Hello,

We make drive components for machine builders and need a stepper motor with a connector, to drive belt and screw slides through a coupling. We have our own production lines and can pay for tooling over several years. We want 10,000 a year, and stronger, longer versions should later come off the same tooling. It is a mid-priced product: cost matters, but so does a long life. Processes and suppliers are up to you.

The slide's end plate is fixed. It is a NEMA 34 face with a 73 mm bore for a spigot 2 mm high, and four M6 threads on a 69.5 mm square, screwed from the motor's side. The coupling takes a plain 11 h6 shaft, 27 mm long. Behind the plate we have 105 mm, including the cable's plug, and an 87 mm square. Only the space above the square is free. Please stay under 2.4 kg.

Our controller supplies 48 V and 9.5 A a phase, in two phases. We need 1.8 degree full steps, 2.5 N m of holding torque, and up to 2,130 rpm with next to no load. The shaft must take 200 N across it at the middle of its length and 65 N along it, for 20,000 hours at 1,000 rpm.

The cable ends in a female 15-pin D-sub (shell size 2, 4-40 screws). Pins 1 and 2 feed phase A and 3 and 4 return it; 5 and 6 feed phase B and 7 and 8 return it. The shell carries the shield, and the housing needs its own ground connection.

The motor works in still air of up to 50 °C with full current for hours, standing or running. It is bolted to aluminium that cools about as well as a plate of 250 x 250 x 6 mm. Insulation is to be class B. Dust and splashes are normal, so we need IP54, except at the shaft, which our coupling housing covers.

Regards

# The design

The end plate, the shaft end and the cable are fixed. What remains is to get 2.5 N m out of an 87 mm square and 105 mm of length, at a voltage that limits the winding.

A full step of 1.8 degrees is 200 steps a turn. A two-phase hybrid motor makes four steps per rotor tooth, so the rotor has 50 teeth. Eight poles stand 45 degrees apart, which is 6.25 tooth pitches, so neighbouring poles sit a quarter pitch apart and belong to different phases.

**Where the body's outside goes**

I could put the stator in a tube. Inside this square, a 3 mm wall would take half of the 6 mm yoke, or about a third of the slot's depth, and add a joint between iron and air. So the stack is the middle of the body: 85.85 square and 40 long, between a front bell of 20.5 and a rear housing of 33.5. That makes 94 behind the mounting face.

The M6 screws go in from behind, so all four corners are recessed from the 8.4 mm flange to the rear end, with walls 29 from the axis. A 10 mm screw head centred at 34.75 clears the wall by 0.75. Four M4 x 70 screws tie the body together. They can't use the corners, so they sit beside them, at (24.5, 38.8) from the axis and every 90 degrees. Their 3.1 high heads lie in 3.5 deep recesses in the mounting face, and they end in blind threads in the rear housing, with 8 mm of engagement. Screws put in from the rear would open four holes into the housing, each with a head to seal against splashes.

A plug on the rear face would need the cable's hood behind the motor, and only 11 mm are left there. The plug goes on top, centred 82.5 behind the mounting face.

**Turns, wire and voltage**

Forty turns in series per branch give an estimated 22 mV per rpm, so 2,130 rpm takes 0.022 x 2,130 = 47 V of the 48. With 21 turns a pole instead of 20 it would be 49 V, so 20 is the limit. The same constant is 0.21 V s/rad, and 0.21 x 9.5 x √2 = 2.8 N m with both phases on, before saturation. I expect about 2.6 after it.

A phase is two parallel branches of two coils. Each coil then carries 4.75 A in 0.85 mm wire, which is 8.4 A/mm². Four coils in series would need ten turns of 1.2 mm wire. The coated slot mouth is 2.9 wide, and a winding needle for that wire would have less than 0.1 a side. For 0.85 wire, a 2.4 needle passes with 0.25. The slot stays mostly empty: a second strand would run cooler but take twice the winding.

Epoxy powder lines the slots, so the heat has a short way into the iron. Moulded PA6-GF30 plates cover the stack's ends, where the wire bends.

The stator needs 80 sheets and the rotor 58, which is 1.38 million a year, so both come from progressive dies in 0.5 mm M400-50A. Half-sheared pegs locate each sheet on the next, and a bonding varnish joins them. The last sheet of each stack has holes instead of pegs and so a flat back.

**A gap of 0.1 mm**

The rotor is 47 across in a bore of 47.2. Two toothed cores, half a tooth apart, hold an axially magnetised NdFeB ring between them. The shaft is stainless 303, since a magnetic shaft would short the ring.

Eight ribs on each casting enter the stator's own bore by 2.4, with 0.02 of play on the diameter. The bearing seats have 0.01. Together these can shift an end by 0.015, before runout and bearing clearance. A pilot on the stack's outside would bring in the error between outside and bore.

The bearings are two 6202. Their centres are 54 apart and the side load acts 24 ahead of the front one, so the front takes 200 x 78 / 54 = 289 N and the rear 89 N. The front bearing sits between a shoulder and a circlip. The rear one floats, and a wave spring pushes it forward with 71 to 97 N over the tolerances of length. That exceeds the 65 N push by 6 N at worst, without the spring's own spread. Its least force has to be agreed with the maker, or the front bearing may leave its shoulder by the circlip's play of 0.1. A pull adds up to 162 N there. Combined with 289 N this is an equivalent load of about 450 N, and with a rating near 7.7 kN the life is (7,700 / 450)³, or about 5,000 million turns. The brief asks for 1,200 million.

The shaft's weakest section is the 10.6 mm relief at the root of the coupling end: 200 x 13.5 / 117 = 23 MPa in bending, and about 30 MPa with the torque added. The relief's corners are sharp and the bending alternates as the shaft turns, but even three times that, 90 MPa, is well under the fatigue limit of 303, about 240.

**Sixteen wire ends, nine pins**

Joining sixteen coil ends by hand invites mistakes. A ring-shaped FR4 board on the rear insulator does it. Grooves in the insulator hold the ends under their holes, and three studs locate the board and are staked over it. Eight leads run from the board through a silicone grommet in the bearing wall to the D-sub's solder cups, behind the closed bearing pocket and so clear of the rotor. Each phase pin carries 4.75 A of its 7.5. A ninth lead joins pin 9 to a lug on the housing.

The rear housing is one casting: coil room, bearing wall, then a terminal room under a sunk cover. A separate bearing shield would add a joint to seal and another fit in the rotor's centring. The plug is potted and sits on an O-ring squeezed by 20%. The cover's gasket is squeezed by 0.45 of its 2 mm, and the cover stops on metal collars.

Both castings are A380, die cast and then turned at the fits. Milled from solid, the front bell would start as a block of about 0.5 kg for a piece of 0.16 kg. Die casting asks for draft (1 degree outside, 2.5 inside), even walls and some stock where the tool cuts. The cover is stamped, and the gasket cut with a steel-rule die.

**Putting it together**

The front bearing and circlip go into the bell. The rotor is pressed into the bearing's inner ring, which a sleeve supports through the front opening, with retaining compound against knocks. The wound stator comes down over the rotor on two guide rods in the tie holes, led by a 0.4 chamfer on the cores. Then come the rear housing with its wave spring, the tie screws and the plug. The phase leads are soldered through the open rear, where the row of eight cups faces. The cover closes it, a hot-surface sign is glued to the top of the stack, and the magnet is magnetised last, so no one handles a live rotor. For service, the cover gives access to the plug's joints. The rotor shouldn't be drawn out, as it would have to be magnetised again.

**Against the brief**

- End plate and shaft: met, with spigot 73 x 2, 6.6 holes on 69.5 and 11 h6 x 27.
- Room: met, 94 long and 85.85 square. Only the plug stands above the square.
- Mass: met. I aim for 1.95 kg, but the pieces add up to about 2.1. Both are under 2.4.
- Step: met, 50 x 4 = 200.
- Holding torque 2.5 N m: to be tested. The expected 2.6 is a thin margin, and a field calculation of flux and saturation has to confirm it before the dies are ordered.
- 2,130 rpm: to be tested, with only 1 V in hand. The same calculation must bear out the 22 mV per rpm.
- Shaft loads and life: met by calculation for the shaft and the bearings' steel. The life of their grease is to be tested, since the housing reaches about 90 °C. The grease must first be chosen by its maker's life chart.
- Cable: met, with pins 1 to 8 as asked and the shield on the shell.
- Ground: open, as the cable needs a ground wire on pin 9. You have yet to tell me whether it can have one; if not, the housing needs a ground screw outside.
- Heat: to be tested. Holding loses 2 x 9.5² x 0.085 = 15 W cold and about 19 W hot. The worst case is near 1,000 rpm, at about 48 W, where I expect 105 °C in the winding against class B's 130. A motor lying loose in 50 °C air would pass 130 slightly at that speed, so it must not run there for long unmounted.
- IP54: to be tested. Plug and cover have seals, but the faces between stack and castings are metal on metal. If they leak, they need a sealant, which isn't in the design yet.
- Longer versions: met in the layout. Castings, sheets, insulators and board don't depend on the stack's length. Shaft, tie screws and coils do.
- Cost: not costed. Soldering nine leads by hand is the step I would watch.

**A housing too hot to touch**

At about 90 °C the housing burns a hand within about a second, and I see no way to keep it cool enough in this square at full current. So a yellow hot-surface sign, 25 mm a side, is glued to the top of the stack, on the one side with free space. The machine builder must also fit a guard wherever hands can reach, open enough to let the air through. Until you agree to that, the hazard stays open.

design.py (build123d, millimetres) builds the pieces and their assembly, and ends with product, the parts list, where each made piece names the folder of its shop programs. Part 1 of 2:

FILE: design.py
"""Two-phase hybrid stepper motor: 87 mm flange, 1.8 degree step, 2.5 N m, D-sub plug.

Pieces on the motor's axis are built along z, which points from the shaft's end to the rear; their +y is the motor's top.
"""

from functools import cache
from math import cos, degrees, hypot, radians, sin, sqrt, tan

from build123d import *


# Flange and spigot: NEMA 34, for four M6 screws
FRAME, FRAME_R, EAR = 85.85, 3, 8.4
HOLE_SQUARE, MOUNT_HOLE = 69.5, 6.6
SPIGOT_D, SPIGOT_H = 73, 2
OPENING_D, FRONT_BEARING_Z = 32.5, 5
LIP_D, LIP_T = 30.8, 1.5  # the front bearing's shoulder: the housing abutment of a 6202

# Body
BELL_L, STACK_L, HOUSING_L = 20.5, 40, 33.5
NOTCH, NOTCH_R, EDGE_R = 29, 5, 3  # the four long recesses: their walls' distance from the axis, inner and outer radius
TIE_AT, TIE_D = (24.5, 38.8), 4
TIE_RECESS_D, TIE_RECESS_MOUTH, TIE_RECESS_H = 9.5, 6.5, 3.5
TIE_PITCH, TIE_L, TIE_THREAD_L, TIE_HOLE = 0.7, 70, 38, 4.5
HALF = FRAME / 2
STACK_END = BELL_L + STACK_L
BODY_L = STACK_END + HOUSING_L

# Both castings
OUTER_DRAFT, RECESS_DRAFT = 1, 5
INNER_DRAFT, STOCK, CAST_R, LEAD_IN = 2.5, 0.4, 1.2, 0.5
ROOM_INSET, ROOM_R = 2.9, 2  # room for the coil ends
HUB_D, RIB_W, RIB_R = 41, 4, 1.4  # bearing hub with a centring rib under each pole
PILOT_H, PILOT_PLAY, PILOT_RELIEF, RELIEF_REACH = 2.4, 0.02, 0.3, 3  # the ribs' turned tips in the stator's bore
SEAT_PLAY = 0.01  # the bearings' outer rings slide, H6

# Front bell
BELL_FLOOR, BELL_CORNER = 2.5, 38.7  # floor, and the tie corners' distance from the axis
CLIP_GROOVE_D, CLIP_GROOVE_W = 37, 1.6  # DIN 472, for a bore of 35
GRIP_H, GRIP_W = 2, 3.5  # a cast ring lengthens the spigot for the lathe's jaws, and is faced off last
MOUNT_CORE_D, TIE_CORE_D, TIE_CORE_L = 5.4, 4.1, 11  # cored before drilling

# Rear housing, from the stack's end
PLUG_Z, PLUG_SEAT_Y, PLUG_SEAT_PLAY = 22, 42.2, 0.5
WALL_Z, WALL_T, HOUSING_CORNER = 11.5, 2.5, 39.6  # bearing wall
REAR_BEARING_Z, SEAT_SUMP_D, SEAT_SUMP_H = -1.5, 23, 0.5
TERMINAL_INSET, TERMINAL_R, TERMINAL_FLOOR_R = 4.1, 1.5, 1  # terminal room
REBATE_INSET, REBATE_R = 1.9, 1.3  # the cover lies sunk in the rear face
PASSAGE_W, PASSAGE_H, PASSAGE_R, PASSAGE_Y = 24, 5, 2, -31  # tapered opening for the leads' grommet
TIE_LEAD_L, TIE_TAP_L, TIE_DRILL_L, TIE_BOSS_D, TIE_BOSS_H = 5, 14.5, 16.6, 7, 5.5
SCREW_D, SCREW_PITCH, SCREW_HOLE, SCREW_TAP_L, SCREW_DRILL_L, DRILL_ANGLE = 3, 0.5, 3.4, 6.5, 8.5, 118  # cover and ground screws
COVER_SCREW_L, COVER_SCREW_SQUARE, COVER_BOSS_D, BOSS_CORE_D, BOSS_CORE_L = 8, 49, 9.6, 5.6, 8.5
SCREW_BOSS_D = 6  # the ground boss, and the collars on which the cover stops
GROUND_AT, GROUND_BOSS_H, GROUND_SCREW_L = (29, 8), 4, 6
POST_BOSS_W, POST_BOSS_R, POST_BOSS_Y = 6, 2.5, 34
LOCK_TAP_L, LOCK_DRILL_L = 5.2, 6.3  # blind, so that no water passes the plug's seal
WINDOW_PLAY, SEAL_CORD, SEAL_GROOVE_W, SEAL_GROOVE_H = 0.15, 1, 1.25, 0.8  # the O-ring is squeezed 20%; the plug's flange laps its groove by 0.7

# Rear cover and its gasket
COVER_T, COVER_INSET = 2.5, 2.25
SINK_D, SINK_HEAD_D, SINK_HEAD_H, SINK_KEY = 6.9, 6.72, 1.86, 2  # countersink and head of ISO 10642 M3
GASKET_T, GASKET_SQUEEZE, GASKET_INSET, GASKET_WEB, GASKET_R, GASKET_HOLE = 2, 0.45, 2.3, 3.2, 1, 6.7
COVER_Z = HOUSING_L - COVER_T
LEDGE_Z = COVER_Z - GASKET_T + GASKET_SQUEEZE

# Laminations. The die gauges the strip and adds or drops a sheet, so that each baked stack has its length within 0.25.
SHEET = 0.5
POLES, POLE_TEETH, POLE_TOOTH_ANGLE = 8, 6, 6.9
ROTOR_D, ROTOR_TEETH, CORE_L = 47, 50, 14.5
AIR_GAP = 0.1  # between a honed bore and a ground rim
CORE_LEAD_IN = 0.4  # ground on each core's last sheet; it leads the stator's bore over the rotor
CORE_END_PLAY = 0.7  # to the front hub; the rear hub keeps 1.5, since the tolerances of the stacks add up there
TOOTH_W, TOOTH_FLANK, STATOR_ROOT_R, ROTOR_ROOT_R, OVERCUT = 1.15, 15, 0.65, 0.7, 0.5
STEM_W, YOKE, SHOE_TIP_R, SHOE_ROOT, SLOT_R = 11, 6, 26, 27, 0.3  # the stem carries the flux of six saturated teeth
PEG_D, PEG_H, STATOR_PEG_AT = 2.5, 0.25, (38.8, 19)  # half-sheared pegs locate sheet on sheet
CORE_BORE, CORE_PEG_R = 19.5, 15
JIG_HOLE_COUNT, JIG_HOLE_D, JIG_HOLE_R = 5, 6, 15.5  # ten teeth apart, each in line with a gap: however a core goes on the jig's pins, its teeth stand alike
MAGNET_D, MAGNET_BORE, MAGNET_T = 44, 20, 4
STATOR_SHEETS, CORE_SHEETS = round(STACK_L / SHEET), round(CORE_L / SHEET)
BORE_D = ROTOR_D + 2 * AIR_GAP
SLOT_BACK = HALF - YOKE
POLE_ANGLE, TOOTH_ANGLE = 360 / POLES, 360 / ROTOR_TEETH
SHOE_ANGLE = (POLE_TEETH - 1) / 2 * POLE_TOOTH_ANGLE + degrees(TOOTH_W / BORE_D)
CORE_Z = BELL_L + PILOT_H + CORE_END_PLAY

# Ball bearings 6202-2RS. The front one takes thrust both ways, by its shoulder and a circlip; the rear one floats under a preload of 85 N.
BEARING_BORE, INNER_RING_D, OUTER_RING_BORE = 15, 21.4, 28.6
BEARING_D, BEARING_W, SEAL_T, SEAL_GAP = 35, 11, 0.3, 0.05
BALL_D, BALL_CIRCLE = 6, 25  # the balls run in the inner ring's groove and are drawn as one with the outer ring
WAVE_BORE, WAVE_T, WAVE_FREE, WAVE_ROOM, WAVES = 28.8, 0.4, 4.6, 2, 3  # 32 N/mm: 71 to 97 N over the 0.4 by which stack, castings and shaft may be off
WAVE_PRESS, WAVE_CLING = 0.2, 0.05  # drawn into the seat's floor and wall: its ends overlap, and it springs out and clings in the bore
CLIP_T, CLIP_BACK, CLIP_LUG, CLIP_HOLE, CLIP_GAP = 1.5, 3.4, 5.4, 2.5, 9  # DIN 472
SEAT_FLOOR_Z = REAR_BEARING_Z + BEARING_W + WAVE_ROOM

# Shaft: 11 h6 for the coupling
SHAFT_D, SHAFT_OUT, SHAFT_CHAMFER = 11, 27, 0.5
CENTRE_D, CENTRE_ANGLE = 2.5, 60
RELIEF_W, RELIEF_H = 1.5, 0.2
COLLAR_D, KNURL_PRESS, SPACER_D, SHAFT_TAIL = 21, 0.06, 19.3, 0.4  # both shoulders lie within the shaft abutment of a 6202, 19.2 to 21.3
JOURNAL_D = BEARING_BORE + 0.008  # k5
KNURL_D = CORE_BORE + KNURL_PRESS
FRONT_SHOULDER = FRONT_BEARING_Z + BEARING_W
KNURL_END = CORE_Z + 2 * CORE_L + MAGNET_T
REAR_SHOULDER = STACK_END + REAR_BEARING_Z
SHAFT_END = REAR_SHOULDER + BEARING_W + SHAFT_TAIL

# Slot insulation: a coat of epoxy powder lines the slots, so that the coil's heat has a short way into the iron; a moulded plate covers either end of the stack.
SLOT_COAT, COAT_PLAY = 0.13, 0.07  # the coat isn't drawn; wire and skirts leave room for it, and varnish fills the rest
SKIRT_T, SKIRT_L, SKIRT_LEAD = 1.2, 3, 0.25  # a skirt in the back of each slot locates the plate
PLATE_T, PLATE_BORE, PLATE_EDGE = 1, 49.4, 38
CROWN_R, GUARD_AT, GUARD_H = 1.2, 26.5, 4.8  # the wire bends over the crown, behind the guard
RIM_INSIDE, RIM_T, RIM_H, MOULD_DRAFT = 35.8, 1.2, 7.3, 1  # the rim carries the board
ANCHOR_W, ANCHOR_GROOVE, GROOVE_DRAFT = 3.2, 0.8, 0.5  # a groove in the rim pinches each coil end and holds it under its hole in the board
POST_D, POST_R, STUD_D, STUD_H, STUD_TIP = 3.2, 38.5, 2, 4.6, 0.8  # three pointed studs key the board and locate it 2 before the coil ends enter
STAKE_D, STAKE_H = 3.6, 0.75  # their heads, staked hot over the board
LINER = SLOT_COAT + COAT_PLAY
COIL_BACK = SLOT_BACK - LINER - SKIRT_T

# Coil: 20 turns, 2.4 m of wire at 8.4 A/mm2. A phase is two branches of two coils, each with 4.75 A: 0.085 ohm with board, plug and leads.
# The coated slot's mouth is 2.9 wide, 3.2 times the enamelled wire; a winding needle of 2.4 with a bore of 1.1 passes with 0.25 a side.
WIRE_D, WIRE_PITCH = 0.85, 0.92  # the enamel fills the gap between turns
LAYER_ENDS = (8, 0.5, 3, 1.5)  # the row, counted from the yoke, at which each layer ends; the last two lie where the slot is widest
JOG_Z, JOG_ANGLE, TAIL_OUT, TAIL_POINT = 1.8, 45, 1, 0.25  # the winder draws both ends out into their grooves, and cuts them to a point

# Joining board
BOARD_T, BOARD_EDGE, BOARD_BORE, BOARD_R = 1.6, 38.5, 50.4, 3
TAIL_HOLE, LEAD_HOLE, STUD_HOLE = 1.15, 1.25, 2.15
FIRST_POLE = 270  # the pole under the leads
BOARD_TOP = STACK_END + RIM_H + BOARD_T
TAIL_Z = BOARD_TOP + TAIL_OUT - BELL_L

# Leads of 0.6 mm2 (AWG 20, the most that a solder cup takes) in ETFE for 150 C, soldered into the board and into the D-sub's cups
PHASE_LEADS, GROUND_PIN = 8, 9  # pins 1 to 8 carry the phases; the first spare pin takes the ground lead
LEAD_D, LEAD_BEND, LEAD_BOW = 1.5, 5, 3.5  # the bow toward the cover leaves the slack to draw each end back and feed it into its cup
SLEEVE_L, SLEEVE_T = 8, 0.25  # shrunk over each cup and its lead

# Lead grommet: its foot is caught between the board and the bearing wall, and it grips each lead at its solder joint
GROMMET_FOOT, GROMMET_LEDGE, GROMMET_NOSE, GROMMET_HOLE = 2.4, 1, 4.5, 1.3
GROMMET_SQUEEZE = 0.1  # a side, in the wall's opening
GROMMET_H = GROMMET_FOOT + GROMMET_NOSE

# Sealed D-sub plug with a one-piece shell and a wide flange; mating face to IEC 60807-3, shell size 2, 15 pins; locking posts 4-40 UNC
DSUB_L, DSUB_W, DSUB_T, DSUB_R = 41, 13.5, 0.8, 1.5
SHROUD_L, SHROUD_W, SHROUD_R, SHROUD_H, SHROUD_T, SHROUD_SLANT = 25.25, 8.35, 2.5, 5.9, 0.4, 10
PIN_D, PIN_H, PIN_TIP_R, PIN_PITCH, PIN_ROWS = 1, 5.3, 0.4, 2.74, 2.84
LOCK_SPAN, LOCK_AF, LOCK_H, LOCK_CHAMFER = 33.3, 4.75, 5, 0.4
DSUB_BACK_H, DSUB_BACK_T, DSUB_FLOOR, CUP_D, CUP_BORE, CUP_H, CUP_DEPTH = 4, 0.6, 0.4, 1.8, 1.3, 3.5, 2.5
POTTING_H = 2  # resin behind the insert seals it to the shell and round each pin
LOCK_D, LOCK_PITCH, LOCK_STUD, LOCK_DEPTH, LOCK_HOLE = 2.845, 0.635, 5, 4, 3.1

# Ground lug of DIN 46234, and the toothed washer of its screw
LUG_D, LUG_HOLE, LUG_T, LUG_NECK, LUG_REACH, BARREL_D, BARREL_BORE, BARREL_L, BARREL_Z = 6, 3.2, 0.8, 2, 6, 3.2, 1.6, 5, 1.7
TOOTHED_D, TOOTHED_T = 6, 0.4
GROUND_Z = STACK_END + WALL_Z + WALL_T + GROUND_BOSS_H

# Hot-surface sign, a triangle on the flat top of the stack
SIGN_SIDE, SIGN_R, SIGN_T = 25, 1.5, 0.3

# Pan heads of ISO 7045 by thread: diameter, height, height of the rim, diameter of the top, span of the cross
PAN_HEAD = {3: (5.6, 2.4, 1, 3.2, 3), 4: (8, 3.1, 1.3, 4.9, 4.4)}
CROSS_W = 0.9

ON_FLOOR = (Align.CENTER, Align.CENTER, Align.MIN)
HANGING = (Align.CENTER, Align.CENTER, Align.MAX)
FRONT, REAR, TOP, DOWN = [-1, 0, 0], [1, 0, 0], [0, 0, 1], [0, 0, -1]


def turned(point, angle):
    """The point turned about the axis."""
    c, s = cos(radians(angle)), sin(radians(angle))
    return (point[0] * c - point[1] * s, point[0] * s + point[1] * c)


def four(point):
    return [turned(point, 90 * k) for k in range(4)]


def lean(height, draft=INNER_DRAFT):
    return height * tan(radians(draft))


TIES = four(TIE_AT)
MOUNTS = four((HOLE_SQUARE / 2, HOLE_SQUARE / 2))
COVER_SCREWS = four((COVER_SCREW_SQUARE / 2, COVER_SCREW_SQUARE / 2))
STATOR_PEGS = four(STATOR_PEG_AT) + four((STATOR_PEG_AT[0], -STATOR_PEG_AT[1]))
JIG_HOLES = [turned((JIG_HOLE_R, 0), 360 * k / JIG_HOLE_COUNT) for k in range(JIG_HOLE_COUNT)]
CORE_PEGS = [turned((CORE_PEG_R, 0), 360 * (k + 0.5) / JIG_HOLE_COUNT) for k in range(JIG_HOLE_COUNT)]
STUDS = [turned((POST_R, 0), FIRST_POLE + POLE_ANGLE / 2 + a) for a in (-POLE_ANGLE, 0, 180)]
LOCKS_X = [-LOCK_SPAN / 2, LOCK_SPAN / 2]
DSUB_PINS = [((3.5 - k) * PIN_PITCH, -PIN_ROWS / 2) for k in range(8)] + [((3 - k) * PIN_PITCH, PIN_ROWS / 2) for k in range(7)]
LEADS_X = [x for x, _ in DSUB_PINS[:PHASE_LEADS]]


def body_corners(inset=0, edge_r=EDGE_R, notch_r=NOTCH_R):
    """The body's section, a square with four recessed corners, as (x, y, radius)."""
    side, notch = HALF - inset, NOTCH - inset
    return [(*turned(p, 90 * k), r) for k in range(4) for p, r in (((side, notch), edge_r), ((notch, notch), notch_r), ((notch, side), edge_r))]


def vertices_at(sketch, spots):
    return [v for v in sketch.vertices() if any((Vector(v) - Vector(s)).length < 1e-4 for s in spots)]


def kinks(sketch):
    """The corners of an outline that are still sharp."""
    edges = list(sketch.wire().order_edges())
    return vertices_at(sketch, [b @ 0 for a, b in zip(edges, edges[1:] + edges[:1]) if (a % 1).get_angle(b % 0) > 1])


def rounded(corners):
    """A sketch through corners (x, y) or (x, y, radius)."""
    with BuildSketch() as sketch:
        Polygon(*[c[:2] for c in corners])
        for radius in sorted({c[2] for c in corners if len(c) > 2} - {0}):
            fillet(vertices_at(sketch, [c[:2] for c in corners if c[2:] == (radius,)]), radius)
    return sketch.sketch


def at_height(sketch, z):
    return Pos(0, 0, z) * sketch


def profile(corners):
    """A half section for a revolve, through corners (distance from the axis, z)."""
    return Plane.XZ * rounded(corners)


def walls(builder):
    return builder.faces().filter_by(lambda face: abs(face.normal_at().Z) < 0.5)


def ribbed_hub(height):
    """The bearing hub with its eight ribs, standing on z = 0."""
    grow = lean(height)
    with BuildPart() as hub:
        with BuildSketch() as plan:
            Circle(HUB_D / 2 + grow)
            with PolarLocations(0, POLES // 2, angular_range=180):
                Rectangle(BORE_D + 2 * (STOCK + grow), RIB_W + 2 * grow)
            fillet(kinks(plan), RIB_R)
        extrude(amount=height)
        draft(walls(hub), Plane.XY, INNER_DRAFT)
    return hub.part


def coil_room(depth, corner, hand):
    """The hollow round a casting's hub, with its floor at z = 0; the corners that take the tie screws stay full."""
    side, notch = HALF - ROOM_INSET - lean(depth), NOTCH - ROOM_INSET - lean(depth)
    diagonal = (corner - lean(depth)) * sqrt(2)
    quarter = [(side, notch), (diagonal - notch, notch), (diagonal - side, side)]
    corners = [(*turned((hand * x, y), hand * 90 * k), ROOM_R) for k in range(4) for x, y in quarter][::hand]
    with BuildPart() as room:
        extrude(rounded(corners), depth)
        draft(walls(room), Plane.XY, -INNER_DRAFT)
        add(ribbed_hub(depth + PILOT_H), mode=Mode.SUBTRACT)
        fillet(room.faces().sort_by(Axis.Z)[0].edges(), CAST_R)
    return room.part


def tie_recesses():
    """The four recesses for the tie screws' heads, which open to the flange's edge."""
    grow = lean(TIE_RECESS_H + STOCK, RECESS_DRAFT)
    with BuildPart() as recesses:
        with BuildSketch(Plane.XY.offset(-STOCK)):
            with PolarLocations(0, 4), Locations(TIE_AT):
                Circle(TIE_RECESS_D / 2 + grow / 2)
                Rectangle(TIE_RECESS_MOUTH + grow, TIE_RECESS_D, align=(Align.CENTER, Align.MIN))
        extrude(amount=TIE_RECESS_H + STOCK, taper=RECESS_DRAFT)
    return recesses.part


@cache
def front_bell_block():
    """The outside of the front bell as cast."""
    with BuildPart() as block:
        with BuildSketch(Plane.XY.offset(-STOCK)):
            RectangleRounded(FRAME, FRAME, FRAME_R)
        extrude(amount=EAR + STOCK, taper=OUTER_DRAFT)
        extrude(at_height(rounded(body_corners()), -STOCK), BELL_L + 2 * STOCK, taper=OUTER_DRAFT)
        spigot_r, nose = SPIGOT_D / 2 + STOCK, -SPIGOT_H - STOCK
        root = (spigot_r + lean(SPIGOT_H + GRIP_H), -STOCK, 2 * STOCK)
        grip = [(spigot_r - GRIP_W - lean(GRIP_H, RECESS_DRAFT), nose, CAST_R), (spigot_r - GRIP_W, nose - GRIP_H), (spigot_r, nose - GRIP_H)]
        revolve(profile([(0, nose), *grip, root, (spigot_r + 2, -STOCK), (spigot_r + 2, 0), (0, 0)]), Axis.Z)
    return block.part


@cache
def front_bell_casting():
    top, rim, lip = BELL_L + PILOT_H + STOCK, BELL_L + STOCK, FRONT_BEARING_Z + STOCK
    nose, seat_r, opening_r = -SPIGOT_H - STOCK, BEARING_D / 2 - STOCK / 2, OPENING_D / 2 - STOCK
    step, lip_r = FRONT_BEARING_Z - LIP_T - STOCK, LIP_D / 2 - STOCK
    opening = [(0, nose), (opening_r, nose), (opening_r - lean(step - STOCK - nose), step - STOCK), (lip_r + lean(lip - step), step), (lip_r, lip)]
    with BuildPart() as bell:
        add(front_bell_block())
        with Locations((0, 0, BELL_FLOOR)):
            add(coil_room(rim - BELL_FLOOR, BELL_CORNER, 1), mode=Mode.SUBTRACT)
            add(ribbed_hub(top - BELL_FLOOR))
        bore = [*opening, (seat_r - lean(top - lip), lip, 2 * STOCK), (seat_r, top), (0, top)]
        revolve(profile(bore), Axis.Z, mode=Mode.SUBTRACT)
        add(tie_recesses(), mode=Mode.SUBTRACT)
        with Locations((0, 0, rim)), Locations(*TIES):
            Cone(TIE_CORE_D / 2 - lean(TIE_CORE_L), TIE_CORE_D / 2, TIE_CORE_L, align=HANGING, mode=Mode.SUBTRACT)
        with Locations((0, 0, -STOCK)), Locations(*MOUNTS):
            Cone(MOUNT_CORE_D / 2, MOUNT_CORE_D / 2 + lean(EAR + STOCK), EAR + STOCK, align=ON_FLOOR, mode=Mode.SUBTRACT)
    return bell.part


def pilot_profile(face, way):
    """(radius, z) from the hub's end over the turned tips of the ribs, and out along the face that meets the stack."""
    r, tip, relief = (BORE_D - PILOT_PLAY) / 2, face + way * PILOT_H, face - way * PILOT_RELIEF
    return [(r - LEAD_IN, tip), (r, tip - way * LEAD_IN), (r, relief), (r + RELIEF_REACH, relief), (r + 2 * RELIEF_REACH, face), (FRAME, face)]


@cache
def make_front_bell():
    spigot_r, opening_r, seat_r, hub_end = SPIGOT_D / 2, OPENING_D / 2, (BEARING_D + SEAT_PLAY) / 2, BELL_L + PILOT_H
    front = [(FRAME, 0), (spigot_r, 0), (spigot_r, LEAD_IN - SPIGOT_H), (spigot_r - LEAD_IN, -SPIGOT_H), (opening_r + LEAD_IN, -SPIGOT_H), (opening_r, LEAD_IN - SPIGOT_H)]
    lip = [(opening_r, FRONT_BEARING_Z - LIP_T), (LIP_D / 2, FRONT_BEARING_Z - LIP_T), (LIP_D / 2, FRONT_BEARING_Z)]
    seat = [(seat_r, FRONT_BEARING_Z), (seat_r, hub_end - 2 * LEAD_IN), (seat_r + LEAD_IN, hub_end)]
    with BuildPart() as bell:
        add(front_bell_casting())
        revolve(profile(front + lip + seat + pilot_profile(BELL_L, 1)), Axis.Z, mode=Mode.INTERSECT)
        with Locations((0, 0, FRONT_SHOULDER)):
            Cylinder(CLIP_GROOVE_D / 2, CLIP_GROOVE_W, align=ON_FLOOR, mode=Mode.SUBTRACT)
        with Locations(*MOUNTS):
            Cylinder(MOUNT_HOLE / 2, EAR, align=ON_FLOOR, mode=Mode.SUBTRACT)
        with Locations(*TIES):
            Cylinder(TIE_HOLE / 2, BELL_L, align=ON_FLOOR, mode=Mode.SUBTRACT)
    return bell.part


@cache
def rear_housing_block():
    """The outside of the rear housing as cast."""
    with BuildPart() as block:
        extrude(at_height(rounded(body_corners()), -STOCK), HOUSING_L + STOCK, taper=OUTER_DRAFT)
    return block.part


@cache
def terminal_room():
    """The hollow behind the bearing wall, with the cover's rebate."""
    floor = WALL_Z + WALL_T
    grow = lean(LEDGE_Z - floor)
    with BuildPart() as room:
        with BuildSketch(Plane.XY.offset(floor)) as plan:
            add(rounded(body_corners(TERMINAL_INSET + grow, TERMINAL_R, NOTCH_R + TERMINAL_INSET)))
            with Locations(*COVER_SCREWS):
                Circle(COVER_BOSS_D / 2 + grow, mode=Mode.SUBTRACT)
            with Locations(*[(x, POST_BOSS_Y - grow) for x in LOCKS_X]):
                RectangleRounded(POST_BOSS_W + 2 * grow, 2 * POST_BOSS_W, POST_BOSS_R, align=(Align.CENTER, Align.MIN), mode=Mode.SUBTRACT)
            fillet(kinks(plan), TERMINAL_R)
        extrude(amount=LEDGE_Z - floor)
        draft(walls(room), Plane.XY.offset(floor), -INNER_DRAFT)
        with Locations((*GROUND_AT, floor)):
            Cone(SCREW_BOSS_D / 2 + lean(GROUND_BOSS_H, RECESS_DRAFT), SCREW_BOSS_D / 2, GROUND_BOSS_H, align=ON_FLOOR, mode=Mode.SUBTRACT)
        fillet(room.faces().sort_by(Axis.Z)[0].edges(), TERMINAL_FLOOR_R)
        with Locations(*[(*p, floor) for p in TIES]):
            Cone(TIE_BOSS_D / 2 + lean(TIE_BOSS_H, RECESS_DRAFT), TIE_BOSS_D / 2, TIE_BOSS_H, align=ON_FLOOR, mode=Mode.SUBTRACT)
        rebate = REBATE_INSET + lean(HOUSING_L - LEDGE_Z, RECESS_DRAFT)
        extrude(at_height(rounded(body_corners(rebate, REBATE_R, NOTCH_R + rebate)), LEDGE_Z), HOUSING_L - LEDGE_Z, taper=-RECESS_DRAFT)
        with Locations(*[(*p, LEDGE_Z) for p in COVER_SCREWS]):
            Cone(SCREW_BOSS_D / 2 + lean(COVER_Z - LEDGE_Z, RECESS_DRAFT), SCREW_BOSS_D / 2, COVER_Z - LEDGE_Z, align=ON_FLOOR, mode=Mode.SUBTRACT)
    return room.part


def passage(grow=0):
    """The mouth of the leads' opening on the coils' side of the bearing wall, grown all round."""
    with BuildSketch() as mouth:
        with Locations((0, PASSAGE_Y)):
            RectangleRounded(PASSAGE_W + 2 * grow, PASSAGE_H + 2 * grow, PASSAGE_R + grow)
    return mouth.sketch


@cache
def rear_housing_casting():
    tip, floor, seat_r = -PILOT_H - STOCK, SEAT_FLOOR_Z - STOCK, BEARING_D / 2 - STOCK / 2
    with BuildPart() as housing:
        add(rear_housing_block())
        with Locations(Location((0, 0, WALL_Z), (0, 180, 0))):
            add(coil_room(WALL_Z + STOCK, HOUSING_CORNER, -1), mode=Mode.SUBTRACT)
            add(ribbed_hub(WALL_Z - tip))
        sump = SEAT_FLOOR_Z + SEAT_SUMP_H
        bore = [(0, tip), (seat_r, tip), (seat_r - lean(floor - tip), floor, 2 * STOCK), (SEAT_SUMP_D / 2, floor), (SEAT_SUMP_D / 2 - CAST_R, sump, CAST_R), (0, sump)]
        revolve(profile(bore), Axis.Z, mode=Mode.SUBTRACT)
        with Locations(*[(*p, -STOCK) for p in TIES]):
            Cone(TIE_HOLE / 2 + lean(TIE_LEAD_L + STOCK), TIE_HOLE / 2, TIE_LEAD_L + STOCK, align=ON_FLOOR, mode=Mode.SUBTRACT)
        with Locations(*[(*p, WALL_Z) for p in COVER_SCREWS]):
            Cone(BOSS_CORE_D / 2, BOSS_CORE_D / 2 - lean(BOSS_CORE_L), BOSS_CORE_L, align=ON_FLOOR, mode=Mode.SUBTRACT)
        add(terminal_room(), mode=Mode.SUBTRACT)
        extrude(at_height(passage(), WALL_Z), WALL_T, taper=RECESS_DRAFT, mode=Mode.SUBTRACT)
    return housing.part


def tapped_hole(d, pitch, tapped, drilled, mouth=0.4):
    """A blind hole that goes down from z = 0, its mouth chamfered by that share of a pitch."""
    core, chamfer = (d - pitch) / 2, mouth * pitch
    point = core / tan(radians(DRILL_ANGLE / 2))
    with BuildPart() as hole:
        revolve(profile([(0, 0), (d / 2 + chamfer, 0), (d / 2, -chamfer), (d / 2, -tapped), (core, -tapped), (core, -drilled), (0, -drilled - point)]), Axis.Z)
    return hole.part


def d_corners(grow):
    """The inner outline of the D-sub's shroud, grown all round; its long side lies toward -y."""
    r, slant = SHROUD_R + grow, radians(SHROUD_SLANT)
    half_w, wide = SHROUD_W / 2 + grow, SHROUD_L / 2 - SHROUD_R + r * (1 + sin(slant)) / cos(slant)
    narrow = wide - 2 * half_w * tan(slant)
    return [(wide, -half_w, r), (narrow, half_w, r), (-narrow, half_w, r), (-wide, -half_w, r)]


PLUG_SEAT = Plane(origin=(0, PLUG_SEAT_Y, PLUG_Z), x_dir=(1, 0, 0), z_dir=(0, 1, 0))
PLUG_SEAT_CORNERS = [(i * (DSUB_L / 2 + PLUG_SEAT_PLAY), j * (DSUB_W / 2 + PLUG_SEAT_PLAY), DSUB_R + PLUG_SEAT_PLAY) for i, j in ((1, -1), (1, 1), (-1, 1), (-1, -1))]
SEAL_GROOVE_CORNERS, WINDOW_CORNERS = d_corners(DSUB_BACK_T + SEAL_GROOVE_W), d_corners(DSUB_BACK_T + WINDOW_PLAY)
WINDOW_DEPTH = PLUG_SEAT_Y - POST_BOSS_Y + CAST_R


@cache
def make_rear_housing():
    seat_r = (BEARING_D + SEAT_PLAY) / 2
    back = [(FRAME, HOUSING_L), (0, HOUSING_L), (0, SEAT_FLOOR_Z)]
    seat = [(seat_r, SEAT_FLOOR_Z), (seat_r, 2 * LEAD_IN - PILOT_H), (seat_r + LEAD_IN, -PILOT_H)]
    with BuildPart() as housing:
        add(rear_housing_casting())
        revolve(profile(back + seat + pilot_profile(0, -1)), Axis.Z, mode=Mode.INTERSECT)
        with Locations(*[Location((*p, 0), (180, 0, 0)) for p in TIES]):
            add(tapped_hole(TIE_D, TIE_PITCH, TIE_TAP_L, TIE_DRILL_L), mode=Mode.SUBTRACT)
        with Locations(*[(*p, COVER_Z) for p in COVER_SCREWS]):
            add(tapped_hole(SCREW_D, SCREW_PITCH, SCREW_TAP_L, SCREW_DRILL_L), mode=Mode.SUBTRACT)
        with Locations((*GROUND_AT, WALL_Z)):
            Cylinder(SCREW_D / 2, WALL_T + GROUND_BOSS_H, align=ON_FLOOR, mode=Mode.SUBTRACT)
        with BuildSketch(PLUG_SEAT):
            add(rounded(PLUG_SEAT_CORNERS))
        extrude(amount=HALF - PLUG_SEAT_Y, mode=Mode.SUBTRACT)
        for corners, depth in ((SEAL_GROOVE_CORNERS, SEAL_GROOVE_H), (WINDOW_CORNERS, WINDOW_DEPTH)):
            with BuildSketch(PLUG_SEAT):
                add(rounded(corners))
            extrude(amount=-depth, mode=Mode.SUBTRACT)
        with Locations(PLUG_SEAT), Locations(*[(x, 0) for x in LOCKS_X]):
            add(tapped_hole(LOCK_D, LOCK_PITCH, LOCK_TAP_L, LOCK_DRILL_L, mouth=0.2), mode=Mode.SUBTRACT)
    return housing.part


COVER_CORNERS = body_corners(COVER_INSET, REBATE_R, NOTCH_R + COVER_INSET)


def make_rear_cover():
    with BuildPart() as cover:
        extrude(rounded(COVER_CORNERS), COVER_T)
        with Locations(*[(*p, COVER_T) for p in COVER_SCREWS]):
            CounterSinkHole(SCREW_HOLE / 2, SINK_D / 2, counter_sink_angle=90)
    return cover.part


def gasket_corners():
    """The gasket's outline, and that of its window, which runs inside the screws."""
    side, notch = HALF - GASKET_INSET - GASKET_WEB, NOTCH - GASKET_INSET - GASKET_WEB
    lobe = COVER_SCREW_SQUARE / 2 - GASKET_HOLE / 2 - GASKET_WEB
    foot, shoulder = notch + 3 * GASKET_WEB, notch + 1.5 * GASKET_WEB
    flank = [(side, notch), (foot, notch), (shoulder, lobe)]
    quarter = [(p, GASKET_R) for p in flank] + [((lobe, lobe), GASKET_WEB + GASKET_HOLE / 2)] + [(p[::-1], GASKET_R) for p in flank[::-1]]
    return body_corners(GASKET_INSET, REBATE_R, NOTCH_R + GASKET_INSET), [(*turned(p, 90 * k), r) for k in range(4) for p, r in quarter]


def make_cover_gasket():
    outline, window = gasket_corners()
    with BuildPart() as gasket:
        with BuildSketch():
            add(rounded(outline))
            add(rounded(window), mode=Mode.SUBTRACT)
            with Locations(*COVER_SCREWS):
                Circle(GASKET_HOLE / 2, mode=Mode.SUBTRACT)
        extrude(amount=GASKET_T)
    return gasket.part


def across_slot(point):
    """The point's mirror image on the next pole."""
    return turned((point[0], -point[1]), POLE_ANGLE)


def slot_wall(inset):
    """Half a winding slot beside the pole on +x, moved in from the iron: shoe's tip, stem's root, stem's top, slot's corner."""
    tip = turned((SHOE_TIP_R, 0), SHOE_ANGLE)
    slope = (SHOE_ROOT - tip[0]) / (tip[1] - STEM_W / 2)
    lift, back, stem = inset * hypot(1, slope), SLOT_BACK - inset, STEM_W / 2 + inset
    lip = inset / hypot(1, slope)
    return [(tip[0] + lip, tip[1] + slope * lip), (SHOE_ROOT + lift - slope * inset, stem), (back, stem), (back, back * tan(radians(POLE_ANGLE / 2)))]


def slot_corners():
    """A whole slot with its mouth into the bore."""
    *half, corner = slot_wall(0)
    mouth = turned((BORE_D / 2 - 2 * OVERCUT, 0), SHOE_ANGLE)
    side = [(*mouth, 0)] + [(*p, SLOT_R) for p in half]
    return side + [(*corner, SLOT_R)] + [(*across_slot(p), p[2]) for p in side[::-1]]


def tooth_gap(radius, angle, root_r, way):
    """The gap between two teeth on +x that stand the angle apart; way is 1 in a bore and -1 on a rim."""
    half = radius * sin(radians(angle) / 2 - TOOTH_W / radius / 2)
    land, slope = sqrt(radius**2 - half**2), tan(radians(TOOTH_FLANK))
    mouth, flare = land - way * OVERCUT, half + OVERCUT * slope
    corners = [(mouth, -flare, 0), (land + way * half / slope, 0, root_r), (mouth, flare, 0)]
    return corners[::way]


STATOR_GAP_ANGLES = [POLE_ANGLE * pole + POLE_TOOTH_ANGLE * (k - (POLE_TEETH - 2) / 2) for pole in range(POLES) for k in range(POLE_TEETH - 1)]
STATOR_GAP = tooth_gap(BORE_D / 2, POLE_TOOTH_ANGLE, STATOR_ROOT_R, 1)
ROTOR_GAP = tooth_gap(ROTOR_D / 2, TOOTH_ANGLE, ROTOR_ROOT_R, -1)


@cache
def stator_sheet():
    with BuildSketch() as sheet:
        add(rounded(body_corners()))
        Circle(BORE_D / 2, mode=Mode.SUBTRACT)
        with PolarLocations(0, POLES):
            add(rounded(slot_corners()), mode=Mode.SUBTRACT)
        with Locations(*[Rot(0, 0, a) for a in STATOR_GAP_ANGLES]):
            add(rounded(STATOR_GAP), mode=Mode.SUBTRACT)
        with Locations(*TIES):
            Circle(TIE_HOLE / 2, mode=Mode.SUBTRACT)
    return sheet.sketch


@cache
def rotor_sheet():
    with BuildSketch() as sheet:
        Circle(ROTOR_D / 2)
        with PolarLocations(0, ROTOR_TEETH):
            add(rounded(ROTOR_GAP), mode=Mode.SUBTRACT)
        Circle(CORE_BORE / 2, mode=Mode.SUBTRACT)
        with Locations(*JIG_HOLES):
            Circle(JIG_HOLE_D / 2, mode=Mode.SUBTRACT)
    return sheet.sketch


def lamination(sheet, pegs):
    """A sheet with a peg on its back over each pit in its front."""
    with BuildPart() as part:
        extrude(sheet, SHEET)
        with Locations(*pegs):
            Cylinder(PEG_D / 2, PEG_H, align=ON_FLOOR, mode=Mode.SUBTRACT)
            with Locations((0, 0, SHEET)):
                Cylinder(PEG_D / 2, PEG_H, align=ON_FLOOR)
    return part.part


def end_lamination(sheet, pegs):
    """The last sheet of a stack has holes for the pegs, and so a flat back."""
    with BuildPart() as part:
        extrude(sheet, SHEET)
        with Locations(*pegs):
            Cylinder(PEG_D / 2, SHEET, align=ON_FLOOR, mode=Mode.SUBTRACT)
    return part.part


def make_stator_lamination():
    return lamination(stator_sheet(), STATOR_PEGS)


def make_stator_end_lamination():
    return end_lamination(stator_sheet(), STATOR_PEGS)


def make_rotor_lamination():
    return lamination(rotor_sheet(), CORE_PEGS)


def make_rotor_end_lamination():
    r = ROTOR_D / 2
    with BuildPart() as sheet:
        add(end_lamination(rotor_sheet(), CORE_PEGS))
        revolve(profile([(r - CORE_LEAD_IN, SHEET), (r + SHEET - CORE_LEAD_IN, 0), (r + SHEET - CORE_LEAD_IN, SHEET)]), Axis.Z, mode=Mode.SUBTRACT)
    return sheet.part


def wire_at(layer, row, side):
    """Where a turn lies in the slot beside the pole on +x."""
    return (COIL_BACK - WIRE_D / 2 - row * WIRE_PITCH, side * (STEM_W / 2 + LINER + WIRE_D / 2 + layer * WIRE_PITCH))


def wire_passes():
    """Each pass of the wire through a slot as (layer, row, side); it steps on by half a row at either end of the pole."""
    passes = [(0, 0, -1)]
    for layer, last_row in enumerate(LAYER_ENDS):
        while passes[-1][1] != last_row:
            _, row, side = passes[-1]
            passes.append((layer, row + (-0.5 if layer % 2 else 0.5), -side))
    return passes


PASSES = wire_passes()
COIL_START, COIL_FINISH = [(RIM_INSIDE + WIRE_D / 2, wire_at(*PASSES[k])[1]) for k in (0, -1)]


def round_slot(half):
    """A line round the slot, from its half up to the slot's corner."""
    return [*half, *map(across_slot, half[-2::-1])]


def slot_back(at):
    """Half the slot's back, at that distance from the axis."""
    return [(at, STEM_W / 2 + LINER), (at, at * tan(radians(POLE_ANGLE / 2)))]


@cache
def make_slot_insulator():
    window = round_slot([slot_wall(-2 * PLATE_T)[0], *slot_wall(LINER)[:2], *slot_back(COIL_BACK)])
    root, tip = (round_slot(slot_back(COIL_BACK + t)) + round_slot(slot_back(COIL_BACK))[::-1] for t in (SKIRT_T, SKIRT_T - SKIRT_LEAD))
    crown_l, stud_r = RIM_INSIDE + RIM_T / 2 - GUARD_AT, STUD_D / 2 - lean(STUD_H - STUD_TIP, MOULD_DRAFT)
    with BuildPart() as skirt:
        loft([at_height(rounded(tip), -SKIRT_L), rounded(root)], ruled=True)
    with BuildPart() as pole_end:
        with BuildSketch(Plane.YZ.offset(GUARD_AT)) as crown:
            Rectangle(STEM_W + 2 * LINER, PLATE_T + CROWN_R, align=(Align.CENTER, Align.MIN))
            fillet(crown.vertices().group_by(Axis.Y)[-1], CROWN_R)
        extrude(amount=crown_l)
        with BuildSketch(Plane.XY.offset(PLATE_T)):
            with Locations((GUARD_AT, 0)):
                Rectangle(RIM_T, STEM_W + 2 * LINER)
        extrude(amount=GUARD_H - PLATE_T, taper=MOULD_DRAFT)
    with BuildPart() as groove:
        with BuildSketch(Plane.XY.offset(PLATE_T)):
            with Locations((WIRE_D / 2, 0)):
                SlotOverall(2 * WIRE_D, ANCHOR_GROOVE, align=(Align.MAX, Align.CENTER))
        extrude(amount=RIM_H - PLATE_T, taper=-GROOVE_DRAFT)
    with BuildPart() as insulator:
        with BuildSketch(Plane.XY.offset(PLATE_T)):
            RegularPolygon(RIM_INSIDE + RIM_T, POLES, major_radius=False, rotation=POLE_ANGLE / 2)
        extrude(amount=RIM_H - PLATE_T, taper=MOULD_DRAFT)
        with BuildSketch(Plane.XY.offset(PLATE_T)):
            with PolarLocations(0, POLES), Locations(COIL_START, COIL_FINISH):
                Rectangle(2 * (PLATE_EDGE - COIL_START[0]), ANCHOR_W)
        extrude(amount=RIM_H - PLATE_T, taper=MOULD_DRAFT)
        with BuildSketch(Plane.XY.offset(PLATE_T)):
            RegularPolygon(RIM_INSIDE, POLES, major_radius=False, rotation=POLE_ANGLE / 2)
        extrude(amount=RIM_H - PLATE_T, taper=-MOULD_DRAFT, mode=Mode.SUBTRACT)
        with PolarLocations(0, POLES), Locations(COIL_START, COIL_FINISH):
            add(groove.part, mode=Mode.SUBTRACT)
        with BuildSketch():
            RegularPolygon(PLATE_EDGE, POLES, major_radius=False, rotation=POLE_ANGLE / 2)
            Circle(PLATE_BORE / 2, mode=Mode.SUBTRACT)
            with PolarLocations(0, POLES):
                add(rounded(window), mode=Mode.SUBTRACT)
        extrude(amount=PLATE_T)
        with PolarLocations(0, POLES):
            add(skirt.part)
            add(pole_end.part)
        with Locations(*STUDS):
            Cone(POST_D / 2, POST_D / 2 - lean(RIM_H, MOULD_DRAFT), RIM_H, align=ON_FLOOR)
            with Locations((0, 0, RIM_H)):
                Cone(STUD_D / 2, stud_r, STUD_H - STUD_TIP, align=ON_FLOOR)
            with Locations((0, 0, RIM_H + STUD_H)):
                Cone(stud_r, STUD_D / 4, STUD_TIP, align=HANGING)
    return insulator.part


def make_staked_slot_insulator():
    """The same moulding at the stack's rear, its studs headed over the board."""
    with BuildPart() as insulator:
        add(make_slot_insulator())
        with Locations(*[(*p, RIM_H + BOARD_T) for p in STUDS]):
            Cylinder(STAKE_D / 2, STUD_H, align=ON_FLOOR, mode=Mode.SUBTRACT)
            Cylinder(STAKE_D / 2, STAKE_H, align=ON_FLOOR)
    return insulator.part


def coil_path():
    """The wire's corners from start to finish, each with its bend radius. The stack lies between z = 0 and STACK_L."""
    def radius(layer):
        return CROWN_R + WIRE_D / 2 + layer * WIRE_PITCH

    def tail(in_slot, in_groove):
        rise = (in_groove[0] - in_slot[0]) / tan(radians(JOG_ANGLE))
        return [((*in_slot, STACK_L + JOG_Z), radius(0)), ((*in_groove, STACK_L + JOG_Z + rise), radius(0)), ((*in_groove, TAIL_Z), 0)]

    path = tail(wire_at(*PASSES[0]), COIL_START)[::-1]
    for k, pair in enumerate(zip(PASSES, PASSES[1:])):
        over = PLATE_T + radius(pair[1][0])
        path += [((*wire_at(*place), STACK_L + over if k % 2 else -over), radius(place[0])) for place in pair]
    return path + tail(wire_at(*PASSES[-1]), COIL_FINISH)


def coil_runs():
    """The straight runs between the bends as (from, to). The wire steps on by crossing each crown at a slant."""
    points, radii = zip(*((Vector(p), r) for p, r in coil_path()))
    legs = list(zip(points, points[1:]))
    ways = [(b - a).normalized() for a, b in legs]
    setbacks = [0, *(r * tan(radians(come.get_angle(go)) / 2) for r, come, go in zip(radii[1:], ways, ways[1:])), 0]
    return [(a + way * setbacks[k], b - way * setbacks[k + 1]) for k, ((a, b), way) in enumerate(zip(legs, ways))]


def make_coil():
    with BuildPart() as coil:
        with BuildLine() as wire:
            runs = [Line(*run) for run in coil_runs()]
            for come, go in zip(runs, runs[1:]):
                TangentArc(come @ 1, go @ 0, tangent=come % 1)
        with BuildSketch(Plane.XY.offset(TAIL_Z)):
            with Locations(COIL_START):
                Circle(WIRE_D / 2)
        sweep(path=wire.wire())
        chamfer([e for end in coil.faces().filter_by(Plane.XY) for e in end.edges()], TAIL_POINT)
    return coil.part


POLE_ANGLES = [FIRST_POLE + POLE_ANGLE * k for k in range(POLES)]
BOARD_CORNERS = [(*turned((BOARD_EDGE / cos(radians(POLE_ANGLE / 2)), 0), a + POLE_ANGLE / 2), BOARD_R) for a in POLE_ANGLES]


def make_joining_board():
    with BuildPart() as board:
        with BuildSketch():
            add(rounded(BOARD_CORNERS))
            Circle(BOARD_BORE / 2, mode=Mode.SUBTRACT)
            with PolarLocations(0, POLES), Locations(COIL_START, COIL_FINISH):
                Circle(TAIL_HOLE / 2, mode=Mode.SUBTRACT)
            with Locations(*STUDS):
                Circle(STUD_HOLE / 2, mode=Mode.SUBTRACT)
            with Locations(*[(x, PASSAGE_Y) for x in LEADS_X]):
                Circle(LEAD_HOLE / 2, mode=Mode.SUBTRACT)
        extrude(amount=BOARD_T)
    return board.part


def make_lead_grommet():
    """Its foot stands on z = 0, the board's top."""
    with BuildPart() as grommet:
        extrude(passage(GROMMET_LEDGE), GROMMET_FOOT, taper=MOULD_DRAFT)
        extrude(at_height(passage(GROMMET_SQUEEZE), GROMMET_FOOT), GROMMET_NOSE, taper=RECESS_DRAFT)
        fillet(grommet.faces().sort_by(Axis.Z)[-1].edges(), LEAD_IN)
        with Locations(*[(x, PASSAGE_Y) for x in LEADS_X]):
            Cylinder(GROMMET_HOLE / 2, GROMMET_H, align=ON_FLOOR, mode=Mode.SUBTRACT)
    return grommet.part


# Diameter, from, to: output end, front journal, collar, knurled seat of the cores, spacer behind a lead-in, rear journal.
SHAFT_STEPS = [(SHAFT_D, -SHAFT_OUT, 0), (JOURNAL_D, 0, FRONT_SHOULDER), (COLLAR_D, FRONT_SHOULDER, CORE_Z), (KNURL_D, CORE_Z, KNURL_END),
               (SPACER_D, KNURL_END + 2 * LEAD_IN, REAR_SHOULDER), (JOURNAL_D, REAR_SHOULDER, SHAFT_END)]
RELIEFS = [(SHAFT_D, -RELIEF_W), (JOURNAL_D, FRONT_SHOULDER - RELIEF_W), (JOURNAL_D, REAR_SHOULDER)]
CENTRE_DEPTH = CENTRE_D / 2 / tan(radians(CENTRE_ANGLE / 2))


def make_shaft():
    with BuildPart() as shaft:
        revolve(profile([(0, -SHAFT_OUT), *[(d / 2, z) for d, *ends in SHAFT_STEPS for z in ends], (0, SHAFT_END)]), Axis.Z)
        for z, size in ((-SHAFT_OUT, SHAFT_CHAMFER), (0, SHAFT_CHAMFER), (SHAFT_END, SHAFT_TAIL)):
            rims = shaft.edges().filter_by(GeomType.CIRCLE).group_by(Axis.Z).group(z)
            chamfer(rims.sort_by(SortBy.RADIUS)[-1], size)
        for d, z in RELIEFS:
            revolve(profile([(d / 2 - RELIEF_H, z), (COLLAR_D, z), (COLLAR_D, z + RELIEF_W), (d / 2 - RELIEF_H, z + RELIEF_W)]), Axis.Z, mode=Mode.SUBTRACT)
        with Locations(Pos(0, 0, -SHAFT_OUT), Pos(0, 0, SHAFT_END) * Rot(180, 0, 0)):
            Cone(CENTRE_D / 2, 0, CENTRE_DEPTH, align=ON_FLOOR, mode=Mode.SUBTRACT)
    return shaft.part


def ring(d, bore, height):
    with BuildPart() as part:
        with BuildSketch():
            Circle(d / 2)
            Circle(bore / 2, mode=Mode.SUBTRACT)
        extrude(amount=height)
    return part.part


def make_magnet():
    return ring(MAGNET_D, MAGNET_BORE, MAGNET_T)


def make_bearing_inner_ring():
    with BuildPart() as inner:
        add(ring(INNER_RING_D, BEARING_BORE, BEARING_W))
        with Locations((0, 0, BEARING_W / 2)):
            Torus(BALL_CIRCLE / 2, BALL_D / 2 + SEAL_GAP, mode=Mode.SUBTRACT)
    return inner.part


def make_bearing_outer_ring():
    with BuildPart() as outer:
        add(ring(BEARING_D, OUTER_RING_BORE, BEARING_W))
        with Locations((0, 0, SEAL_T)):
            add(ring(OUTER_RING_BORE, INNER_RING_D + 2 * SEAL_GAP, BEARING_W - 2 * SEAL_T))
        with Locations((0, 0, BEARING_W / 2)):
            Torus(BALL_CIRCLE / 2, BALL_D / 2)
    return outer.part


def make_bearing_seal():
    return ring(OUTER_RING_BORE, INNER_RING_D + 4 * SEAL_GAP, SEAL_T - 2 * SEAL_GAP)


def make_circlip():
    """As it sits in its groove, with the gap toward +x."""
    r = CLIP_GROOVE_D / 2
    eye = turned((r - CLIP_LUG / 2, 0), degrees((CLIP_GAP + CLIP_LUG) / (CLIP_GROOVE_D - CLIP_LUG)))
    eyes = [eye, (eye[0], -eye[1])]
    with BuildPart() as clip:
        with BuildSketch():
            Circle(r)
            with Locations((CLIP_BACK / 4, 0)):
                Circle(r - 0.75 * CLIP_BACK, mode=Mode.SUBTRACT)
            Polygon((0, 0), *[(2 * x, 2 * y) for x, y in eyes[::-1]], mode=Mode.SUBTRACT)
            with Locations(*eyes):
                Circle((CLIP_LUG - SEAL_GAP) / 2)
                Circle(CLIP_HOLE / 2, mode=Mode.SUBTRACT)
        extrude(amount=CLIP_T)
    return clip.part


def make_wave_washer():
    """It is drawn as a closed ring, without the overlap of its ends"""
    rise, steps = (WAVE_ROOM + WAVE_PRESS - WAVE_T) / 2, 12 * WAVES
    with BuildPart() as washer:
        with BuildLine(mode=Mode.PRIVATE):
            rims = [Spline(*[(*turned((d / 2, 0), 360 * k / steps), rise * (1 - cos(radians(360 * WAVES * k / steps)))) for k in range(steps)], periodic=True) for d in (WAVE_BORE, BEARING_D + WAVE_CLING)]
        extrude(Face.make_surface_from_curves(*[r.edge() for r in rims]), WAVE_T, dir=(0, 0, 1))
    return washer.part


def d_shape(grow):
    return rounded(d_corners(grow))


def make_plug_shell():
    with BuildPart() as shell:
        with BuildSketch():
            RectangleRounded(DSUB_L, DSUB_W, DSUB_R)
            with Locations(*[(x, 0) for x in LOCKS_X]):
                Circle(LOCK_HOLE / 2, mode=Mode.SUBTRACT)
        extrude(amount=DSUB_T)
        extrude(d_shape(SHROUD_T), DSUB_T + SHROUD_H)
        extrude(d_shape(DSUB_BACK_T), -DSUB_BACK_H)
        extrude(at_height(d_shape(0), -DSUB_BACK_H), DSUB_BACK_H + DSUB_T + SHROUD_H, mode=Mode.SUBTRACT)
    return shell.part


def shell_filling(low, high):
    with BuildPart() as filling:
        with BuildSketch(Plane.XY.offset(low)):
            add(d_shape(0))
            with Locations(*DSUB_PINS):
                Circle(PIN_D / 2, mode=Mode.SUBTRACT)
        extrude(amount=high - low)
    return filling.part


def make_plug_insert():
    return shell_filling(POTTING_H - DSUB_BACK_H, DSUB_T + DSUB_FLOOR)


def make_plug_potting():
    return shell_filling(-DSUB_BACK_H, POTTING_H - DSUB_BACK_H)

def make_plug_pin():
    with BuildPart() as pin:
        with Locations((0, 0, -DSUB_BACK_H)):
            Cylinder(PIN_D / 2, DSUB_BACK_H + DSUB_T + PIN_H, align=ON_FLOOR)
            Cylinder(CUP_D / 2, CUP_H, align=HANGING)
        fillet(pin.edges().sort_by(Axis.Z)[-1], PIN_TIP_R)
        with Locations((0, 0, -DSUB_BACK_H - CUP_H)):
            Cylinder(CUP_BORE / 2, CUP_DEPTH, align=ON_FLOOR, mode=Mode.SUBTRACT)
    return pin.part


def make_cup_sleeve():
    """As shrunk; its origin is that of its pin."""
    cup, lead = CUP_D / 2, LEAD_D / 2
    inside = [(cup, 0), (cup, -CUP_H), (lead, -CUP_H - LEAD_IN), (lead, -SLEEVE_L)]
    with BuildPart() as sleeve:
        revolve(at_height(profile(inside + [(r + SLEEVE_T, z) for r, z in inside[::-1]]), -DSUB_BACK_H), Axis.Z)
    return sleeve.part


def make_plug_seal():
    """An O-ring, stretched round the back of the D-sub's shell."""
    path = d_shape(DSUB_BACK_T + SEAL_CORD / 2).wire()
    with BuildPart() as seal:
        with BuildSketch(Plane(path @ 0, z_dir=path % 0)):
            Circle(SEAL_CORD / 2)
        sweep(path=path)
    return seal.part


def make_locking_post():
    corner = LOCK_AF / sqrt(3)
    with BuildPart() as post:
        with BuildSketch():
            RegularPolygon(LOCK_AF / 2, 6, major_radius=False, rotation=30)
        extrude(amount=LOCK_H)
        revolve(profile([(0, 0), (corner, 0), (corner, LOCK_H - LOCK_CHAMFER), (corner - LOCK_CHAMFER, LOCK_H), (0, LOCK_H)]), Axis.Z, mode=Mode.INTERSECT)
        Cylinder(LOCK_D / 2, LOCK_STUD, align=HANGING)
        with Locations((0, 0, LOCK_H)):
            Cylinder(LOCK_D / 2, LOCK_DEPTH, align=HANGING, mode=Mode.SUBTRACT)
    return post.part


def make_ground_lug():
    with BuildPart() as lug:
        with BuildSketch():
            Circle(LUG_D / 2)
            Rectangle(LUG_NECK, LUG_REACH + LUG_T, align=(Align.CENTER, Align.MIN))
            Circle(LUG_HOLE / 2, mode=Mode.SUBTRACT)
        extrude(amount=LUG_T)
        with BuildSketch(Plane.XZ.offset(-LUG_REACH)):
            with Locations((0, BARREL_Z)):
                Circle(BARREL_D / 2)
                Circle(BARREL_BORE / 2, mode=Mode.SUBTRACT)
        extrude(amount=-BARREL_L)
    return lug.part


def pan_screw(d, length):
    head_d, head_h, rim, top_d, cross = PAN_HEAD[d]
    with BuildPart() as screw:
        with BuildSketch(Plane.XZ):
            with BuildLine():
                Polyline((top_d / 2, head_h), (0, head_h), (0, -length), (0.38 * d, -length), (d / 2, 0.12 * d - length), (d / 2, 0), (head_d / 2, 0), (head_d / 2, rim))
                TangentArc((head_d / 2, rim), (top_d / 2, head_h), tangent=(0, 1))
            make_face()
        revolve(axis=Axis.Z)
        for plane in (Plane.XZ, Plane.YZ):
            with BuildSketch(plane):
                Polygon((cross / 2, head_h), (-cross / 2, head_h), (-CROSS_W / 2, 0.25 * head_h), (CROSS_W / 2, 0.25 * head_h))
            extrude(amount=CROSS_W / 2, both=True, mode=Mode.SUBTRACT)
    return screw.part


def make_tie_screw():
    return pan_screw(TIE_D, TIE_L)


def make_cover_screw():
    r = SCREW_D / 2
    with BuildPart() as screw:
        revolve(profile([(0, 0), (0, -COVER_SCREW_L), (0.8 * r, -COVER_SCREW_L), (r, 0.2 * r - COVER_SCREW_L), (r, -SINK_HEAD_H), (SINK_HEAD_D / 2, 0)]), Axis.Z)
        with BuildSketch():
            RegularPolygon(SINK_KEY / 2, 6, major_radius=False)
        extrude(amount=-0.7 * SINK_HEAD_H, mode=Mode.SUBTRACT)
    return screw.part


def make_ground_screw():
    """The captive washer is drawn flat and as one with the screw"""
    with BuildPart() as screw:
        add(pan_screw(SCREW_D, GROUND_SCREW_L))
        Cylinder(TOOTHED_D / 2, TOOTHED_T, align=HANGING)
    return screw.part


def make_warning_sign():
    """It is drawn without its print, and points to the motor's rear."""
    with BuildPart() as sign:
        extrude(rounded([(*turned((SIGN_SIDE / sqrt(3), 0), 120 * k), SIGN_R) for k in range(3)]), SIGN_T)
    return sign.part


def on_axis(z, x=0, y=0, turn=0, flip=False):
    """A place in the product, z behind the mounting face: the motor's axis lies along x."""
    return Pos(0, 0, HALF) * Plane.YZ.location * Pos(x, y, z) * Rot(0, 180 * flip, turn)


def spot(x, y, z):
    return [z, x, HALF + y]


def into_cup(pin):
    """A lead's last, straight run through its sleeve into the solder cup of that pin."""
    x, y = DSUB_PINS[pin - 1]
    return [["frame", spot(x, PLUG_SEAT_Y - DSUB_BACK_H - below, STACK_END + PLUG_Z - y), TOP] for below in (SLEEVE_L + LEAD_D, CUP_H)]


def phase_lead(pin):
    """From its hole in the board through the grommet, behind the bearing pocket and up to the D-sub."""
    x, y = DSUB_PINS[pin - 1]
    bow = STACK_END + PLUG_Z - y + LEAD_BOW
    return [*[["frame", spot(x, PASSAGE_Y, z), REAR] for z in (BOARD_TOP, BOARD_TOP + GROMMET_H, bow - LEAD_BEND)],
            *[["frame", spot(x, up, bow), TOP] for up in (PASSAGE_Y + LEAD_BEND, 0)],
            *into_cup(pin)]


def ground_lead():
    """From its crimp in the lug's barrel to the D-sub."""
    x, barrel_end = DSUB_PINS[GROUND_PIN - 1][0], GROUND_AT[0] - LUG_REACH - BARREL_L
    return [["frame", spot(barrel_end, GROUND_AT[1], GROUND_Z + BARREL_Z), [0, -1, 0]],
            ["frame", spot(x, GROUND_AT[1] + barrel_end - x, GROUND_Z + BARREL_Z), TOP],
            *into_cup(GROUND_PIN)]


if __name__ == "__main__":
    stator_lamination, rotor_lamination, rotor_end = make_stator_lamination(), make_rotor_lamination(), make_rotor_end_lamination()
    coil, pin, post = make_coil(), make_plug_pin(), make_locking_post()
    inner_ring, outer_ring, seal = make_bearing_inner_ring(), make_bearing_outer_ring(), make_bearing_seal()
    tie_screw, cover_screw, sleeve = make_tie_screw(), make_cover_screw(), make_cup_sleeve()
    # The south core's teeth stand in the north core's gaps.
    cores = [(CORE_Z, 0), (CORE_Z + CORE_L + MAGNET_T, TOOTH_ANGLE / 2)]
    bearings = [FRONT_BEARING_Z, REAR_SHOULDER]
    plug = on_axis(STACK_END) * PLUG_SEAT.location
